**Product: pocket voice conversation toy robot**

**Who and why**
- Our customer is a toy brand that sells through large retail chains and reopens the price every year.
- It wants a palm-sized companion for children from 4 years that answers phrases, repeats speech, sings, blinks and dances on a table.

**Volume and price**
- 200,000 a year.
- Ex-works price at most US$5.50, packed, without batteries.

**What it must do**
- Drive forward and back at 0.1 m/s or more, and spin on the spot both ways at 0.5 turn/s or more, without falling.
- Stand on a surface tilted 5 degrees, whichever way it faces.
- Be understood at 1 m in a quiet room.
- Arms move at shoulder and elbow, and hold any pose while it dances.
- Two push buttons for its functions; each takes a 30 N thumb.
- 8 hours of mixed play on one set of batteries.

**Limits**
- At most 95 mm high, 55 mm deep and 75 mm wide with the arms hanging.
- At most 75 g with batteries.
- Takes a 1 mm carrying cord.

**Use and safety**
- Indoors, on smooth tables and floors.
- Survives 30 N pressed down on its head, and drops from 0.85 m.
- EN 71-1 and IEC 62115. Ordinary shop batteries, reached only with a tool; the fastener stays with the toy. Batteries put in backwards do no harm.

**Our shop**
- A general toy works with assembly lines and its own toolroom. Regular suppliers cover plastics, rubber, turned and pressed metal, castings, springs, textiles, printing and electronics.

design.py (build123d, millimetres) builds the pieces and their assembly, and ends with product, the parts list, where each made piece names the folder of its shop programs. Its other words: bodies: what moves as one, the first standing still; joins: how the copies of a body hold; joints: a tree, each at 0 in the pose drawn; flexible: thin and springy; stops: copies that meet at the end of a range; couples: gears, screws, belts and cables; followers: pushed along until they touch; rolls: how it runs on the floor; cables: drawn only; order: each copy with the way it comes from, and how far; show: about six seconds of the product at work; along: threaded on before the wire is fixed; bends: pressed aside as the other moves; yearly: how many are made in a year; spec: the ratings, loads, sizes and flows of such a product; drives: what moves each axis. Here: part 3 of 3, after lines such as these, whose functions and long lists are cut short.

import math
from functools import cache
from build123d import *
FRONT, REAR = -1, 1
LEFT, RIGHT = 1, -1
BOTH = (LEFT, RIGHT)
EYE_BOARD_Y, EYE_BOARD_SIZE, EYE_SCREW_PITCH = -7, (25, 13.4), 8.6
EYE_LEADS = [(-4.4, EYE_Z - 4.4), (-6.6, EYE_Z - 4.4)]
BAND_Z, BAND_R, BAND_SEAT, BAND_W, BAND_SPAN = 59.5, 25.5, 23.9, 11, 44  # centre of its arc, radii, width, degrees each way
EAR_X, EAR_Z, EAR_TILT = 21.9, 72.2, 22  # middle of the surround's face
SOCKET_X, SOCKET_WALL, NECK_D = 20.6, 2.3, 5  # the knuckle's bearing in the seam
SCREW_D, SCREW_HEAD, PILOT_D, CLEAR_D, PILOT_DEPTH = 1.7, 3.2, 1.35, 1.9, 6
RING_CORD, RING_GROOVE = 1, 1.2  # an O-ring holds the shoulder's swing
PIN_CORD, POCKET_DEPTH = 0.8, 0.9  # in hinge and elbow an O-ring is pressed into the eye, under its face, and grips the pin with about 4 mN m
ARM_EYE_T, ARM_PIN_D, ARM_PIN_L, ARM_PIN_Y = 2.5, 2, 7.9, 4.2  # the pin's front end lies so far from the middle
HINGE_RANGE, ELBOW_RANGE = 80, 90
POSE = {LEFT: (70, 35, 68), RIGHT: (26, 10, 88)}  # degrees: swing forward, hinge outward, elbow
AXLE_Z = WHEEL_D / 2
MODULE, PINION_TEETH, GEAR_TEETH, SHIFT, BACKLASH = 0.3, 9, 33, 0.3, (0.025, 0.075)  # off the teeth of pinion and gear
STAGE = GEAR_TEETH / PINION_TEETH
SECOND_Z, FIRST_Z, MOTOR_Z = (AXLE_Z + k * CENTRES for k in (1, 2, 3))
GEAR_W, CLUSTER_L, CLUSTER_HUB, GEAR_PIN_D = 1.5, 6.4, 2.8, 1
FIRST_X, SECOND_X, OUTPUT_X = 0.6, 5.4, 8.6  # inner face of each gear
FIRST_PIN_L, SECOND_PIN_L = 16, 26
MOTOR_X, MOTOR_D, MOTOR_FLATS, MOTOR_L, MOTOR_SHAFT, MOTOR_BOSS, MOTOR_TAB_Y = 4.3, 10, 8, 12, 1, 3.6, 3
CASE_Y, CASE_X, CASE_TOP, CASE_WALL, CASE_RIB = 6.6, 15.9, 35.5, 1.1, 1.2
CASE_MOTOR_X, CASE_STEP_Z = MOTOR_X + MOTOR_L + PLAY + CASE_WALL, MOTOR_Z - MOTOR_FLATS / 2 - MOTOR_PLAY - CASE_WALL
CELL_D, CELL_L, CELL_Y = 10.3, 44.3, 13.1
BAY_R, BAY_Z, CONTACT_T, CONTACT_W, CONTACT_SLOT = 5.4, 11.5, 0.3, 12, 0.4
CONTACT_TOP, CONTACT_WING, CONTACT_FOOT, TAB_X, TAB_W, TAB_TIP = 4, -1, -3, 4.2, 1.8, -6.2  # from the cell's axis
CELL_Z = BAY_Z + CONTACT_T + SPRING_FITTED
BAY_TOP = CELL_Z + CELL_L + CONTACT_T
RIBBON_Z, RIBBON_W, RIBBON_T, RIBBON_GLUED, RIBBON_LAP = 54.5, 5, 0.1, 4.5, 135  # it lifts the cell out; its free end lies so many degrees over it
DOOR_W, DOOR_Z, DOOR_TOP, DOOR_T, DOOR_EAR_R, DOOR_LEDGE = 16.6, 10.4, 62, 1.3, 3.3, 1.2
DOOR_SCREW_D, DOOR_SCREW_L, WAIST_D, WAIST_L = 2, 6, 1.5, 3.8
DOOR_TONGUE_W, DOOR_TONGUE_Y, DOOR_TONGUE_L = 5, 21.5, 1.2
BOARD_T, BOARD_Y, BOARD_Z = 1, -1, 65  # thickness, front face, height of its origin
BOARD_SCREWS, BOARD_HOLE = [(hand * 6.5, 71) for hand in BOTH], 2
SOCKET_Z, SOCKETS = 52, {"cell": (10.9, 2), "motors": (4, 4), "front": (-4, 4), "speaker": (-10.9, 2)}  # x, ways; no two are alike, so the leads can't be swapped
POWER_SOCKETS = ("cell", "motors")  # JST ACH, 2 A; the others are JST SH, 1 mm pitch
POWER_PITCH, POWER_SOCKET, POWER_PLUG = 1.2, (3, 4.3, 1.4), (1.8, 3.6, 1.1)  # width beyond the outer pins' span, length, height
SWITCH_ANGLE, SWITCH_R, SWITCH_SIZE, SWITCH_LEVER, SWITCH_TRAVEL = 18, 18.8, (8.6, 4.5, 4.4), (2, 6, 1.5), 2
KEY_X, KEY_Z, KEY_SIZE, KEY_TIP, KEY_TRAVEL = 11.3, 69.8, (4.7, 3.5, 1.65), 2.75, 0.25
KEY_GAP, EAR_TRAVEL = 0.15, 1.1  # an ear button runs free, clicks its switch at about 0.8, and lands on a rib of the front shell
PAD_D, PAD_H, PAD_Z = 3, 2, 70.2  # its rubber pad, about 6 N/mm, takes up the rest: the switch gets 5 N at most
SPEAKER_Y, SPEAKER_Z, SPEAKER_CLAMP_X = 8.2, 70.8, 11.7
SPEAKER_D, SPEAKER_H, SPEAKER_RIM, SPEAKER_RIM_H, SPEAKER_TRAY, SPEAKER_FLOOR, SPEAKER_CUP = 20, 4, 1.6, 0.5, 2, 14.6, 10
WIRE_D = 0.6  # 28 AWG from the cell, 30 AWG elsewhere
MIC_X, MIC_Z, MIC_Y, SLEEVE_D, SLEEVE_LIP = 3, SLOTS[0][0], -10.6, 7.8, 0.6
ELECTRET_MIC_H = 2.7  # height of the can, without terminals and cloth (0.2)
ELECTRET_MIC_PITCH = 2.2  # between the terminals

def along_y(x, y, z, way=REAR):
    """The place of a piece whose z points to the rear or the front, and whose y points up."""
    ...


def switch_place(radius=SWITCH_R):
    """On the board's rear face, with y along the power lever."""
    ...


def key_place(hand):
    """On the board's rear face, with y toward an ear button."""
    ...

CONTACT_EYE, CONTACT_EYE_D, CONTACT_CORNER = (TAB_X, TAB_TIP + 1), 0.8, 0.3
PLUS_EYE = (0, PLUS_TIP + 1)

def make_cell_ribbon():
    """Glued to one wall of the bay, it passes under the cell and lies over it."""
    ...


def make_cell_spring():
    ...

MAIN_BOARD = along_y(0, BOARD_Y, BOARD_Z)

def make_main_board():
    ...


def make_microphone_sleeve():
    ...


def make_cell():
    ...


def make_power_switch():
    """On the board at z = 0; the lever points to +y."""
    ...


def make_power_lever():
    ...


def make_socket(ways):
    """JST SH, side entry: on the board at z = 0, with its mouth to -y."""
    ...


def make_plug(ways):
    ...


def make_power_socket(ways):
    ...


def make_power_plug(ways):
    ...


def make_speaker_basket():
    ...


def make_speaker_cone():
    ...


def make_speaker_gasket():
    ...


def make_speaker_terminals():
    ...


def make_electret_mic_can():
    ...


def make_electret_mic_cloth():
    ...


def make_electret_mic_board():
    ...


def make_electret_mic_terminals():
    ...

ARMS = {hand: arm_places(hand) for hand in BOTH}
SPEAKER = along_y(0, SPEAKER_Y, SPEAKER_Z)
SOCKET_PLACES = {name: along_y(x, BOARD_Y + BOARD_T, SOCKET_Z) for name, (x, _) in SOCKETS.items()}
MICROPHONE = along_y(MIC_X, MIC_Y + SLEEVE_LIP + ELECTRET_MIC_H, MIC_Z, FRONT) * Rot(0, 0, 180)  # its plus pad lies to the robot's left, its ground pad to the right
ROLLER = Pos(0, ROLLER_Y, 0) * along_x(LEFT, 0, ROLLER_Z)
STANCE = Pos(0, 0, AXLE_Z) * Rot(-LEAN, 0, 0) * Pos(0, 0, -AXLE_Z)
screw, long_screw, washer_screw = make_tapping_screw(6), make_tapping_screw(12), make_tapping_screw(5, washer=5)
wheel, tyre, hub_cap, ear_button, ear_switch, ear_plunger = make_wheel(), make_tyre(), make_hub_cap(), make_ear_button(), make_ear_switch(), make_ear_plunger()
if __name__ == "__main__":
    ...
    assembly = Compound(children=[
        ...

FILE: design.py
        STANCE * Pos(0, CELL_Y, RIBBON_Z) * make_cell_ribbon(),  # Cell ribbon-1
        STANCE * Pos(0, CELL_Y, BAY_Z + CONTACT_T) * make_cell_spring(),  # Cell spring-1
        STANCE * Pos(0, CELL_Y, CELL_Z) * make_cell(),  # Cell-1
        STANCE * MAIN_BOARD * make_main_board(),  # Main board-1
        *[STANCE * along_y(x, BOARD_Y + BOARD_T, z) * screw for x, z in BOARD_SCREWS],  # Board screw
        STANCE * switch_place() * make_power_switch(),  # Power switch-1
        STANCE * switch_place() * Pos(-SWITCH_TRAVEL / 2, 0, 0) * make_power_lever(),  # Power lever-1
        *[STANCE * key_place(hand) * ear_switch for hand in BOTH],  # Ear switch
        *[STANCE * key_place(hand) * ear_plunger for hand in BOTH],  # Ear switch plunger
        STANCE * SOCKET_PLACES["cell"] * make_power_socket(2),  # Cell socket-1
        STANCE * SOCKET_PLACES["motors"] * make_power_socket(4),  # Motor socket-1
        STANCE * SOCKET_PLACES["speaker"] * make_socket(2),  # Two-way socket-1
        STANCE * SOCKET_PLACES["front"] * make_socket(4),  # Four-way socket-1
        STANCE * SOCKET_PLACES["cell"] * make_power_plug(2),  # Cell plug-1
        STANCE * SOCKET_PLACES["motors"] * make_power_plug(4),  # Motor plug-1
        STANCE * SOCKET_PLACES["speaker"] * make_plug(2),  # Two-way plug-1
        STANCE * SOCKET_PLACES["front"] * make_plug(4),  # Four-way plug-1
        STANCE * SPEAKER * make_speaker_basket(),  # Loudspeaker basket-1
        STANCE * SPEAKER * make_speaker_cone(),  # Loudspeaker cone-1
        STANCE * SPEAKER * make_speaker_gasket(),  # Loudspeaker gasket-1
        STANCE * SPEAKER * make_speaker_terminals(),  # Loudspeaker terminals-1
        *[STANCE * along_y(hand * SPEAKER_CLAMP_X, SPEAKER_Y - 2 * SPEAKER_RIM_H, SPEAKER_Z, FRONT) * washer_screw for hand in BOTH],  # Loudspeaker screw
        STANCE * along_y(MIC_X, MIC_Y, MIC_Z) * make_microphone_sleeve(),  # Microphone sleeve-1
        STANCE * MICROPHONE * make_electret_mic_can(),  # Microphone can-1
        STANCE * MICROPHONE * make_electret_mic_cloth(),  # Microphone cloth-1
        STANCE * MICROPHONE * make_electret_mic_board(),  # Microphone board-1
        STANCE * MICROPHONE * make_electret_mic_terminals(),  # Microphone terminals-1
    ])


# ---------------------------------------------------------------- the product

SIDES = [(LEFT, "left", 1), (RIGHT, "right", 2)]
WHITE, GREY, BLACK = "#f2f3f5 plastic", "#77787c plastic", "#0e0e10 plastic"
UP, DOWN, BACK, AHEAD = (0, 0, 1), (0, 0, -1), (0, 1, 0), (0, -1, 0)
MOTOR_NAME = "brushed DC motor M10, 10 x 8 x 12, 1.5 V, 8000 rpm, 0.25 mN m and 0.4 A at stall, knurled shaft"
SWITCH_NAME = "slide switch SPDT, 8.6 x 4.4, 2 mm travel, lever 6, right angle, 0.5 A"
KEY_NAME = "tactile switch 4.7 x 3.5 x 1.65, side push, 2.2 N, with its own return spring"
SPEAKER_NAME = "small loudspeaker 20 x 4, 8 ohm, 0.5 W"
MIC_NAME = "electret microphone capsule 6 x 2.7, solder pads, -42 dB"
MIC_PARTS = [f"Microphone {part}-1" for part in ("can", "cloth", "board", "terminals")]
SPEAKER_PARTS = [f"Loudspeaker {part}-1" for part in ("basket", "cone", "gasket", "terminals")]
PLUGS, BOARD_SOCKETS = ([f"{word} {part}-1" for word in ("Cell", "Motor", "Two-way", "Four-way")] for part in ("plug", "socket"))
PLUG_Z = SOCKET_Z - 4.6  # where the wires enter
RATIO, EFFICIENCY, MOTOR_RPM, MOTOR_RATED, MOTOR_STALL = STAGE ** 3, 0.7, 8000, 0.00006, 0.00025
PACE = 120  # mm/s, to which the controller pulses the motors down


def way(place, x, y, z):
    """A direction of a placed piece, in the upright robot."""
    return (place * Pos(x, y, z)).position - place.position


def spot(point):
    """A point of the upright robot, as it stands."""
    return list((STANCE * Pos(Vector(point))).position)


def leaning(direction):
    return list(way(STANCE, *direction))


def moulded(name, material, finish):
    return {name: {"folder": name.lower().replace(" ", "_"), "material": material, "finish": finish}}


def copies(name, count):
    return [f"{name}-{k + 1}" for k in range(count)]


def put(names, direction=None, travel=30, **more):
    return {"put": [names] if isinstance(names, str) else names, **({"from": leaning(direction), "travel": travel} if direction else {}), **more}


def rolled_in(name, z):
    """A shaft's large gear is set to the pinion above it, and rolls on it into the shaft's seats."""
    return put(name, turn={"at": spot((0, 0, z + MODULE * GEAR_TEETH / 2)), "axis": [1, 0, 0], "angle": 10}, path=[leaning((0, 0.15, -0.8)), leaning((0, 15, 0))])


def lead(socket, pin, colour, *points):
    """One wire, from its terminal by way of points (place, direction) to a pin of a plug."""
    x, ways = SOCKETS[socket]
    pitch, high, z = (POWER_PITCH, POWER_SOCKET[2] - POWER_PLUG[2] / 2, SOCKET_Z - POWER_SOCKET[1] / 2) if socket in POWER_SOCKETS else (1, 1.5, PLUG_Z)
    end = ([x - pitch * (pin - (ways + 1) / 2), BOARD_Y + BOARD_T + high, z], UP)
    return {"d": WIRE_D, "finish": f"{colour} plastic", "through": [["frame", spot(at), leaning(heading)] for at, heading in (*points, end)]}


def service_loop(hand, z):
    """Slack in the chest, with which the rear shell is lifted 30 mm off before its plugs are pulled."""
    return [((hand * x, y, z), (hand * dx, dy, 0)) for x, y, dx, dy in ((10.6, 5.4, 1, -0.2), (14.5, 1, 0, -1), (14.5, -3.5, 0, -1), (12, -6, -1, 0), (9.5, -3.5, 0, 1))]


def motor_lead(hand, side, pin, colour):
    x, y = CASE_MOTOR_X + 0.7, side * MOTOR_TAB_Y
    return lead("motors", pin, colour, ((hand * x, y, MOTOR_Z), UP), ((hand * x, y, CASE_TOP - 1), UP), ((hand * (x - 2.4), y, CASE_TOP + 1.5), (-hand, 0, 0.1)),
                ((4 + hand * 4.5, y * 0.8, 40.6 + side * 0.6), (-hand, 0, 0.9)))


def drive_joints(hand, name):
    axis = [1, 0, 0]
    return [{"name": f"{name} {part}", "type": "hinge", "on": "frame", "moves": f"{name} {part}", "at": spot((hand * x, 0, z)), "axis": axis}
            for part, x, z in (("wheel", OUTPUT_X, AXLE_Z), ("second gear", SECOND_X, SECOND_Z), ("first gear", FIRST_X, FIRST_Z), ("rotor", MOTOR_X, MOTOR_Z))]


def arm_joints(hand, name, k):
    (knuckle, upper, fore), (_, out, bend) = ARMS[hand], POSE[hand]
    return [{"name": f"{name} shoulder", "type": "hinge", "on": "frame", "moves": f"{name} knuckle", "at": spot(knuckle.position), "axis": [-1, 0, 0], "holds_by": [f"Shoulder ring-{k}", "Front shell-1"]},  # the ring rubs in both shells
            {"name": f"{name} arm hinge", "type": "hinge", "on": f"{name} knuckle", "moves": f"{name} upper arm", "at": spot(knuckle.position), "axis": leaning(way(knuckle, 0, -1, 0)),
             "range": [-out, HINGE_RANGE - out], "holds_by": [f"Hinge ring-{k}", f"Shoulder pin-{k}"]},
            {"name": f"{name} elbow", "type": "hinge", "on": f"{name} upper arm", "moves": f"{name} forearm", "at": spot(fore.position), "axis": leaning(way(upper, -hand, 0, 0)),
             "range": [-bend, ELBOW_RANGE - bend], "holds_by": [f"Elbow ring-{k}", f"Elbow peg-{k}"]}]


def ear_joints(hand, name):
    return [{"name": f"{name} {part}", "type": "slide", "on": "frame", "moves": f"{name} {part}", "at": spot(at), "axis": [-hand, 0, 0], "range": [0, travel], "holds_by": "hand"}
            for part, at, travel in (("ear", (hand * EAR_X, 0, EAR_Z), EAR_TRAVEL), ("ear plunger", (key_place(hand) * Pos(0, KEY_TIP, KEY_SIZE[2] / 2)).position, KEY_TRAVEL))]

def arm_steps(hand, name, k):
    knuckle, upper, _ = ARMS[hand]
    return [{"group": f"{name} hand", "steps": [put(f"{name.title()} forearm-1"), put(f"Elbow ring-{k}", way(upper, -1, 0, 0), 4)]},
            {"group": f"{name} arm", "steps": [
        put(f"Upper arm-{k}"), put(f"Hinge ring-{k}", way(upper, 0, -1, 0), 4), put(f"@{name} hand", way(upper, 0, -hand, 0), 12), put(f"Elbow peg-{k}", way(upper, -1, 0, 0), 8),
        put(f"Knuckle-{k}", way(knuckle, -1, 0, 0), 12), put(f"Shoulder pin-{k}", way(knuckle, 0, -hand, 0), 12),
        put(f"Shoulder ring-{k}", way(knuckle, -1, 0, 0), 6)]}]  # it is stretched over the flange


def drive_steps(hand, name, k):
    """Gear and wheel are pressed on while the axle's far end stands on an anvil; the cap comes last."""
    return [{"group": f"{name} motor", "steps": [put([f"Motor-{k}", f"Motor shaft-{k}"]), put(f"Motor pinion-{k}", [-hand, 0, 0], 6)]},
            {"group": f"{name} axle", "steps": [put(f"Half axle-{k}"), put(f"Output gear-{k}", [-hand, 0, 0], 12),
                                                *[put(f"{piece}-{k}", [hand, 0, 0], 8) for piece in ("Wheel", "Tyre", "Hub cap")]]}]


product = {
    "name": "Pocket voice robot",
    "yearly": 200000,
    "pieces": {
        **{k: v for name in ("Front shell", "Rear shell", "Battery door", "Ear button", "Gearbox front", "Gearbox rear", "Hub cap")
           for k, v in moulded(name, "ABS", WHITE).items()},
        **{k: v for name in ("Knuckle", "Upper arm", "Left forearm", "Right forearm") for k, v in moulded(name, "PA6", WHITE).items()},  # impact-modified: it bends where ABS snaps
        **moulded("Visor rim", "ABS", GREY), **moulded("Headband", "ABS", GREY), **moulded("Visor", "ABS", BLACK), **moulded("Wheel", "ABS", BLACK),
        **moulded("Light guide", "PS", "#4fc0f5 plastic"),  # clear, with a blue tint
        **moulded("Motor pinion", "PA6", "#e8e2cf plastic"), **moulded("Cluster gear", "PA6", "#e8e2cf plastic"), **moulded("Output gear", "acetal (POM)", WHITE),
        **moulded("Tail roller", "acetal (POM)", "#c9cbce plastic"), **moulded("Tyre", "TPE", "black rubber"), **moulded("Microphone sleeve", "silicone", "black rubber"),
        "Shoulder pin": {"folder": "shoulder_pin", "material": "cold-heading steel C10C", "finish": "nickel"},
        "Elbow peg": {"folder": "elbow_peg", "material": "cold-heading steel C10C", "finish": "nickel"},
        "Roller pin": {"folder": "roller_pin", "material": "cold-heading steel C10C", "finish": "nickel"},
        "Half axle": {"folder": "half_axle", "material": "bolt steel 23MnB4", "finish": "nickel"},
        "Cell contact": {"folder": "cell_contact", "material": "brass C260", "finish": "nickel"},
        "Plus contact": {"folder": "plus_contact", "material": "brass C260", "finish": "nickel"},
        "Cell spring": {"folder": "cell_spring", "material": "spring steel", "finish": "nickel"},
        "Main board": {"folder": "main_board", "material": "FR4", "finish": "green"},
        "Eye board": {"folder": "eye_board", "material": "FR4", "finish": "white"},
        **{name: {"bought": "TAPPING 1.7x6"} for name in ("Shell screw", "Gearbox screw", "Board screw")},
        "Eye screw": {"bought": "TAPPING 1.7x12"},
        "Loudspeaker screw": {"bought": "washer-head tapping screw 1.7 x 5", "material": "steel", "finish": "zinc steel", "grams": 0.18,
                              "threads": [{"male": True, "d": SCREW_D, "pitch": -0.7, "from": [0, 0, 0], "to": [0, 0, -5]}]},
        "Door screw": {"bought": f"captive pan head screw M2 x {DOOR_SCREW_L}, cross recess, shank waisted to {WAIST_D}", "material": "steel", "finish": "zinc steel", "grams": 0.22,
                       "threads": [{"male": True, "d": DOOR_SCREW_D, "pitch": 0.4, "from": [0, 0, -WAIST_L], "to": [0, 0, -DOOR_SCREW_L]}]},
        "Door nut": {"bought": "INSERT M2x3"},
        "Ear pad": {"bought": f"FOOT {PAD_D}x{PAD_H}"},  # 70 Shore A
        "Cell ribbon": {"bought": f"polyester ribbon {RIBBON_W} wide, cut to length", "material": "fabric", "finish": "black", "grams": 0.02, "flexible": True},
        **{f"{word} gear pin": {"bought": f"ground steel shaft {GEAR_PIN_D} h8 x {length}", "material": "stainless steel 420", "finish": "steel"}
           for word, length in (("First", FIRST_PIN_L), ("Second", SECOND_PIN_L))},
        "Shoulder ring": {"bought": f"ORING {NECK_D}x{RING_CORD}", "material": "silicone", "finish": "white rubber"},  # 40 Shore A
        **{name: {"bought": f"ORING {ARM_PIN_D}x{PIN_CORD}", "material": "silicone", "finish": "white rubber"} for name in ("Hinge ring", "Elbow ring")},  # 70 Shore A
        "Cell": {"bought": "CELL AAA", "grams": 11},  # alkaline; the owner puts it in
        "Motor": {"bought": MOTOR_NAME, "material": "steel", "finish": "zinc steel", "grams": 2.8},
        "Motor shaft": {"bought": MOTOR_NAME, "material": "steel", "finish": "steel", "grams": 0.1},
        "Power switch": {"bought": SWITCH_NAME, "material": "zinc steel", "finish": "zinc steel", "grams": 0.3},
        "Power lever": {"bought": SWITCH_NAME, "material": "pom", "finish": BLACK, "grams": 0.04},
        "Ear switch": {"bought": KEY_NAME, "material": "pa6", "finish": "zinc steel", "grams": 0.05},
        "Ear switch plunger": {"bought": KEY_NAME, "material": "pom", "finish": BLACK, "grams": 0.01},
        **{f"{word}-way {part}": {"bought": f"JST SH {part}, {ways} ways, 1 mm pitch, 1 A", "material": "pa6", "finish": "#efe9d8 plastic", "grams": 0.015 * ways}
           for word, ways in (("Two", 2), ("Four", 4)) for part in ("socket", "plug")},
        **{f"{word} {part}": {"bought": f"JST ACH {part}, {ways} ways, {POWER_PITCH} mm pitch, 2 A", "material": "pa6", "finish": "#efe9d8 plastic", "grams": 0.01 * ways}
           for word, ways in (("Cell", 2), ("Motor", 4)) for part in ("socket", "plug")},
        "Loudspeaker basket": {"bought": SPEAKER_NAME, "material": "zinc steel", "finish": "zinc steel", "grams": 2.4},
        "Loudspeaker cone": {"bought": SPEAKER_NAME, "material": "paper or polyester film", "finish": "black", "grams": 0.08, "flexible": True},
        "Loudspeaker gasket": {"bought": SPEAKER_NAME, "material": "grey board", "finish": "grey", "grams": 0.04},
        "Loudspeaker terminals": {"bought": SPEAKER_NAME, "material": "epoxy board with solder pads", "finish": "green", "grams": 0.01},
        "Microphone can": {"bought": MIC_NAME, "material": "aluminium", "finish": "aluminium"},
        "Microphone cloth": {"bought": MIC_NAME, "material": "felt", "finish": "black"},
        "Microphone board": {"bought": MIC_NAME, "material": "FR4", "finish": "green"},
        "Microphone terminals": {"bought": MIC_NAME, "material": "copper", "finish": "tin"},
    },
    "bodies": {
        "frame": ["Front shell-1"],
        **{f"{name} {part}": members for _, name, k in SIDES for part, members in (
            ("wheel", [f"{piece}-{k}" for piece in ("Half axle", "Output gear", "Wheel", "Tyre", "Hub cap")]),
            ("first gear", [f"Cluster gear-{k}"]), ("second gear", [f"Cluster gear-{k + 2}"]), ("rotor", [f"Motor shaft-{k}", f"Motor pinion-{k}"]),
            ("knuckle", [f"Knuckle-{k}", f"Shoulder pin-{k}", f"Shoulder ring-{k}"]), ("upper arm", [f"Upper arm-{k}", f"Hinge ring-{k}", f"Elbow peg-{k}"]),
            ("forearm", [f"{name.title()} forearm-1", f"Elbow ring-{k}"]),
            ("ear", [f"Ear button-{k}", f"Ear pad-{k}"]), ("ear plunger", [f"Ear switch plunger-{k}"]))},
        "tail roller": ["Tail roller-1"],
        "power lever": ["Power lever-1"],
    },
    "joins": [
        ["Visor rim-1", "Front shell-1", "glue"], ["Visor-1", "Front shell-1", "glue"],  # solvent cement at the pegs
        *[[f"{a}-{k}", f"{b}-{k}", "glue"] for k in (1, 2) for a, b in (("Hub cap", "Wheel"), ("Ear pad", "Ear button"))],  # and round the spigot; the pad is self-adhesive
        *[[name, "Rear shell-1", "glue"] for name in ("Cell contact-1", "Plus contact-1", "Cell ribbon-1")],  # a bead of hot melt, which also holds the wires at the tabs
        ["Door nut-1", "Rear shell-1", "press"], ["Roller pin-1", "Rear shell-1", "press"], ["Cell spring-1", "Cell contact-1", "solder"],  # the nut goes in hot
        ["Microphone sleeve-1", "Front shell-1", "press"], ["Microphone can-1", "Microphone sleeve-1", "press"], ["Power switch-1", "Main board-1", "solder"],
        *[[f"{a}-{k}", f"{b}-{k}", "press"] for k in (1, 2) for a, b in (
            ("Motor pinion", "Motor shaft"), ("Output gear", "Half axle"), ("Wheel", "Half axle"), ("Tyre", "Wheel"), ("Shoulder pin", "Knuckle"), ("Elbow peg", "Upper arm"))],  # each shaft on its knurl; the tyre is stretched on
        *[[f"{ring}-{k}", eye, "press"] for _, name, k in SIDES for ring, eye in (("Hinge ring", f"Upper arm-{k}"), ("Elbow ring", f"{name.title()} forearm-1"))],
        *[[plug, socket, "press"] for plug, socket in zip(PLUGS, BOARD_SOCKETS)],  # a friction lock that pulls out by hand
        *[[name, "Main board-1", "solder"] for name in (*copies("Ear switch", 2), *BOARD_SOCKETS)],
    ],
    "joints": [
        *[joint for hand, name, _ in SIDES for joint in drive_joints(hand, name)],
        *[joint for side in SIDES for joint in arm_joints(*side)],
        *[joint for hand, name, _ in SIDES for joint in ear_joints(hand, name)],
        {"name": "tail roller", "type": "hinge", "on": "frame", "moves": "tail roller", "at": spot(ROLLER.position), "axis": [1, 0, 0]},
        {"name": "power", "type": "slide", "on": "frame", "moves": "power lever", "at": spot((switch_place() * Pos(0, 0, SWITCH_SIZE[2] / 2)).position),
         "axis": leaning(way(switch_place(), 1, 0, 0)), "range": [0, SWITCH_TRAVEL]},
    ],
    "stops": [
        *[{"joint": f"{name} arm hinge", "at": end - POSE[hand][1], "between": [f"Upper arm-{k}", f"Knuckle-{k}"]} for hand, name, k in SIDES for end in (0, HINGE_RANGE)],
        *[{"joint": f"{name} elbow", "at": end - POSE[hand][2], "between": [f"{name.title()} forearm-1", f"Upper arm-{k}"]} for hand, name, k in SIDES for end in (0, ELBOW_RANGE)],
        *[{"joint": f"{name} ear", "at": end, "between": [f"Ear button-{k}", stop]} for _, name, k in SIDES for end, stop in ((0, "Headband-1"), (EAR_TRAVEL, "Front shell-1"))],
        *[{"joint": f"{name} ear plunger", "at": KEY_TRAVEL, "between": [f"Ear switch plunger-{k}", f"Ear switch-{k}"]} for _, name, k in SIDES],
        *[{"joint": "power", "at": end, "between": ["Power lever-1", "Power switch-1"]} for end in (0, SWITCH_TRAVEL)],
    ],
    "couples": [{"follows": f"{name} {fast}", "drive": f"{name} {slow}", "ratio": -STAGE, "between": between} for _, name, k in SIDES for fast, slow, between in (
        ("second gear", "wheel", [f"Cluster gear-{k + 2}", f"Output gear-{k}"]),
        ("first gear", "second gear", [f"Cluster gear-{k}", f"Cluster gear-{k + 2}"]),
        ("rotor", "first gear", [f"Motor pinion-{k}", f"Cluster gear-{k}"]))],
    "followers": [{"joint": f"{name} ear plunger", "between": [f"Ear switch plunger-{k}", f"Ear pad-{k}"], "toward": -1} for _, name, k in SIDES],
    "bends": [[f"Ear pad-{k}", f"Ear switch plunger-{k}"] for _, _, k in SIDES],
    "drives": [{"joint": f"{name} wheel", "by": [f"Motor-{k}", f"Motor shaft-{k}"], "rated": round(MOTOR_RATED * RATIO * EFFICIENCY, 4),
                "peak": round(MOTOR_STALL * RATIO * EFFICIENCY, 4), "speed": round(min(6 * MOTOR_RPM / RATIO, math.degrees(PACE / AXLE_Z))), "brake": False} for _, name, k in SIDES],
    # The controller measures VCELL and pulses the motors, longer as it falls, so that 0.12 m/s holds down to 1.0 V.
    # Each start and stop is a ramp of 0.3 s (0.04 g; the tail lifts at 0.2 g), and it rests 0.2 s before it reverses.
    # It also spins on the spot with the roller skidding, one turn at a time and at two thirds of the wheels' speed; only the straight run is given
    "rolls": {"along": [0, -1, 0], "wheels": [["left wheel", "Tyre-1"], ["right wheel", "Tyre-2"], ["tail roller", "Tail roller-1"]]},
    # Rails: VCELL, 1.5 V from the AAA cell through its 2 A plug and resettable fuse F1, 0.4 A running and 1.15 A at most, feeds the bridges of motor driver U3 and the power switch;
    #        VBAT, behind the 0.5 A power switch, feeds only the step-up converter, 0.35 A at most;
    #        +3V3, 0.1 A from that converter, feeds the speech controller with its flash memory and microphone (15 mA), U3's logic and gate drive, the eyes (17 mA) and amplifier U4 (55 mA).
    # Plug "cell": 1 plus, 2 minus; a reversed cell doesn't reach the plus contact.
    # Plug "motors": 1-2 left motor, 3-4 right motor, from the two 1.5 A bridges of U3, 0.1 A each running and 0.4 A stalled.
    # Plug "front": 1 (yellow) the microphone's plus pad to its load resistor and the controller's input, 2 (green) the pad that is joined to its can to ground,
    #        3-4 eye board from transistor Q1. Plug "speaker": the two push-pull outputs of U4, 0.15 W.
    # The ear switches are on the board. The power switch cuts the drives too: without +3V3, U3 opens both bridges and draws under 1 uA. There is no brake, encoder or fan.
    "cables": [
        lead("cell", 1, "red", ((0, CELL_Y + PLUS_EYE[1] - 0.3, BAY_TOP - CONTACT_T - WIRE_D / 2), (1, -0.2, -0.3)), ((7, 4.6, 54), (0.1, 0, -1)), ((7.6, 5.2, 46.6), DOWN), *service_loop(LEFT, 43.4)),
        lead("cell", 2, "black", ((TAB_X, CELL_Y + CONTACT_EYE[1] - 0.4, BAY_Z + CONTACT_T + WIRE_D / 2), (1, 0, 0.1)), ((7.6, 8.2, 16), UP), ((7.6, 8.2, 38), UP), *service_loop(LEFT, 42.6)),
        motor_lead(LEFT, REAR, 1, "red"), motor_lead(LEFT, FRONT, 2, "blue"), motor_lead(RIGHT, REAR, 3, "red"), motor_lead(RIGHT, FRONT, 4, "blue"),
        *[lead("front", pin, colour, ((MIC_X + hand * ELECTRET_MIC_PITCH / 2, MIC_Y + SLEEVE_LIP + ELECTRET_MIC_H + 0.2, MIC_Z), BACK), ((hand * 0.7, -2.5, PLUG_Z - 5), (-0.6, 0.7, 0.3))) for pin, hand, colour in ((1, LEFT, "yellow"), (2, RIGHT, "green"))],
        *[lead("front", pin, colour, ((x, EYE_BOARD_Y + BOARD_T, z), BACK), ((x, -3.4, 52), DOWN), ((x, -3.4, PLUG_Z - 1), DOWN), ((x, -1, PLUG_Z - 3.6), BACK)) for pin, (x, z), colour in zip((3, 4), EYE_LEADS, ("orange", "grey"))],
        *[lead("speaker", pin, "white", ((hand, SPEAKER_Y - SPEAKER_TRAY - 1.5, SPEAKER_Z - (SPEAKER_FLOOR + SPEAKER_CUP) / 4), (-0.3, -0.1, -1)),
               ((hand * 0.5 - 6, 4.6, 55), (-0.3, 0, -1)), ((hand * 0.5 - 7.2, 5.2, 46.6), DOWN), *service_loop(RIGHT, 43 - hand * 0.4)) for pin, hand in ((1, LEFT), (2, RIGHT))],
    ],
    "order": [
        *[group for side in SIDES for group in arm_steps(*side)],
        *[group for side in SIDES for group in drive_steps(*side)],
        {"group": "first shaft", "steps": [put("First gear pin-1"), put("Cluster gear-1", [1, 0, 0], 12), put("Cluster gear-2", [-1, 0, 0], 12)]},
        {"group": "second shaft", "steps": [put("Second gear pin-1"), put("Cluster gear-3", [1, 0, 0], 12), put("Cluster gear-4", [-1, 0, 0], 12)]},
        {"group": "gearbox", "steps": [  # one shaft at a time; the train is greased before the case is closed
            put("Gearbox front-1"), put("@left motor", BACK, 15), put("@right motor", BACK, 15),
            *[rolled_in(f"@{part}", z) for part, z in (("first shaft", FIRST_Z), ("second shaft", SECOND_Z), ("left axle", AXLE_Z), ("right axle", AXLE_Z))],
            put("Gearbox rear-1", BACK, 15), put(copies("Gearbox screw", 2), BACK, 15)]},
        {"group": "board", "steps": [
            put("Main board-1"), put(BOARD_SOCKETS, BACK, 6),
            *[put([f"Ear switch-{k}", f"Ear switch plunger-{k}"], BACK, 6) for k in (1, 2)], put(["Power switch-1", "Power lever-1"], BACK, 8)]},
        *[{"group": f"{name} button", "steps": [put(f"Ear button-{k}"), put(f"Ear pad-{k}", [-hand, 0, 0], 6)]} for hand, name, k in SIDES],
        {"group": "headband", "steps": [put("Headband-1"), *[put(f"@{name} button", [-hand, 0, 0], 11) for hand, name, _ in SIDES]]},
        {"group": "minus contact", "steps": [put("Cell contact-1"), put("Cell spring-1", UP, 6)]},
        {"group": "back", "steps": [
            put("Rear shell-1"), put("Door nut-1", BACK), put("@minus contact", BACK), put("Plus contact-1", BACK), put("Cell ribbon-1", BACK),
            put("Tail roller-1", DOWN, 10), put("Roller pin-1", [1, 0, 0], 12), put(SPEAKER_PARTS, AHEAD), put(copies("Loudspeaker screw", 2), AHEAD)]},
        {"group": "microphone", "steps": [put(MIC_PARTS), put("Microphone sleeve-1", AHEAD, 6)]},
        put("Front shell-1"), put("Visor rim-1", AHEAD), put("Visor-1", AHEAD), put("Light guide-1", BACK), put("Eye board-1", BACK), put(copies("Eye screw", 2), BACK),
        put("@microphone", BACK), put("@headband", BACK),
        put("@board", turn={"at": spot((0, SWITCH_SIZE[2] / 2, BAND_Z + BAND_SEAT)), "axis": [1, 0, 0], "angle": 3},  # its lever goes up into the band, then it swings onto its dowels
            path=[leaning((0, 0.2, -3.5)), leaning((0, 20, 0))]),
        put(copies("Board screw", 2), BACK), put("@gearbox", BACK), put("@left arm", BACK, 40), put("@right arm", BACK, 40),
        put(PLUGS[:2], BACK, 15), put(PLUGS[2:], path=[leaning((0, 0, -3.5)), leaning((0, 15, 0))]),
        put("@back", BACK), put(copies("Shell screw", 4), BACK), put("Cell-1", BACK),
        put("Battery door-1", turn={"at": spot((0, DOOR_TONGUE_Y + 1, DOOR_Z)), "axis": [-1, 0, 0], "angle": 14}, path=[leaning((0, 0.5, 1.7)), leaning((0, 20, 0))]),
        put("Door screw-1", BACK),
    ],
    "show": [
        {"move": {"left ear": EAR_TRAVEL}, "seconds": 0.3},
        {"move": {"left ear": 0}, "light": True, "seconds": 0.3},
        {"move": {"roll": 110}, "seconds": 1.5},
        {"move": {"left shoulder": -55, "left arm hinge": 30, "left elbow": -60, "right shoulder": 135, "right arm hinge": 25, "right elbow": -70}, "seconds": 1.1},
        {"move": {"left shoulder": 90, "left arm hinge": -10, "left elbow": -40, "right shoulder": 0, "right arm hinge": 60, "right elbow": -50}, "seconds": 1.1},
        {"move": {"right ear": EAR_TRAVEL}, "seconds": 0.2},
        {"move": {"roll": 0, "right ear": 0, **{f"{name} {joint}": 0 for _, name, _ in SIDES for joint in ("shoulder", "arm hinge", "elbow")}}, "seconds": 1.6},
    ],
    "spec": {"size": [None, 50, 85], "grams": 64, "volts": 1.5, "run_hours": 8},
}
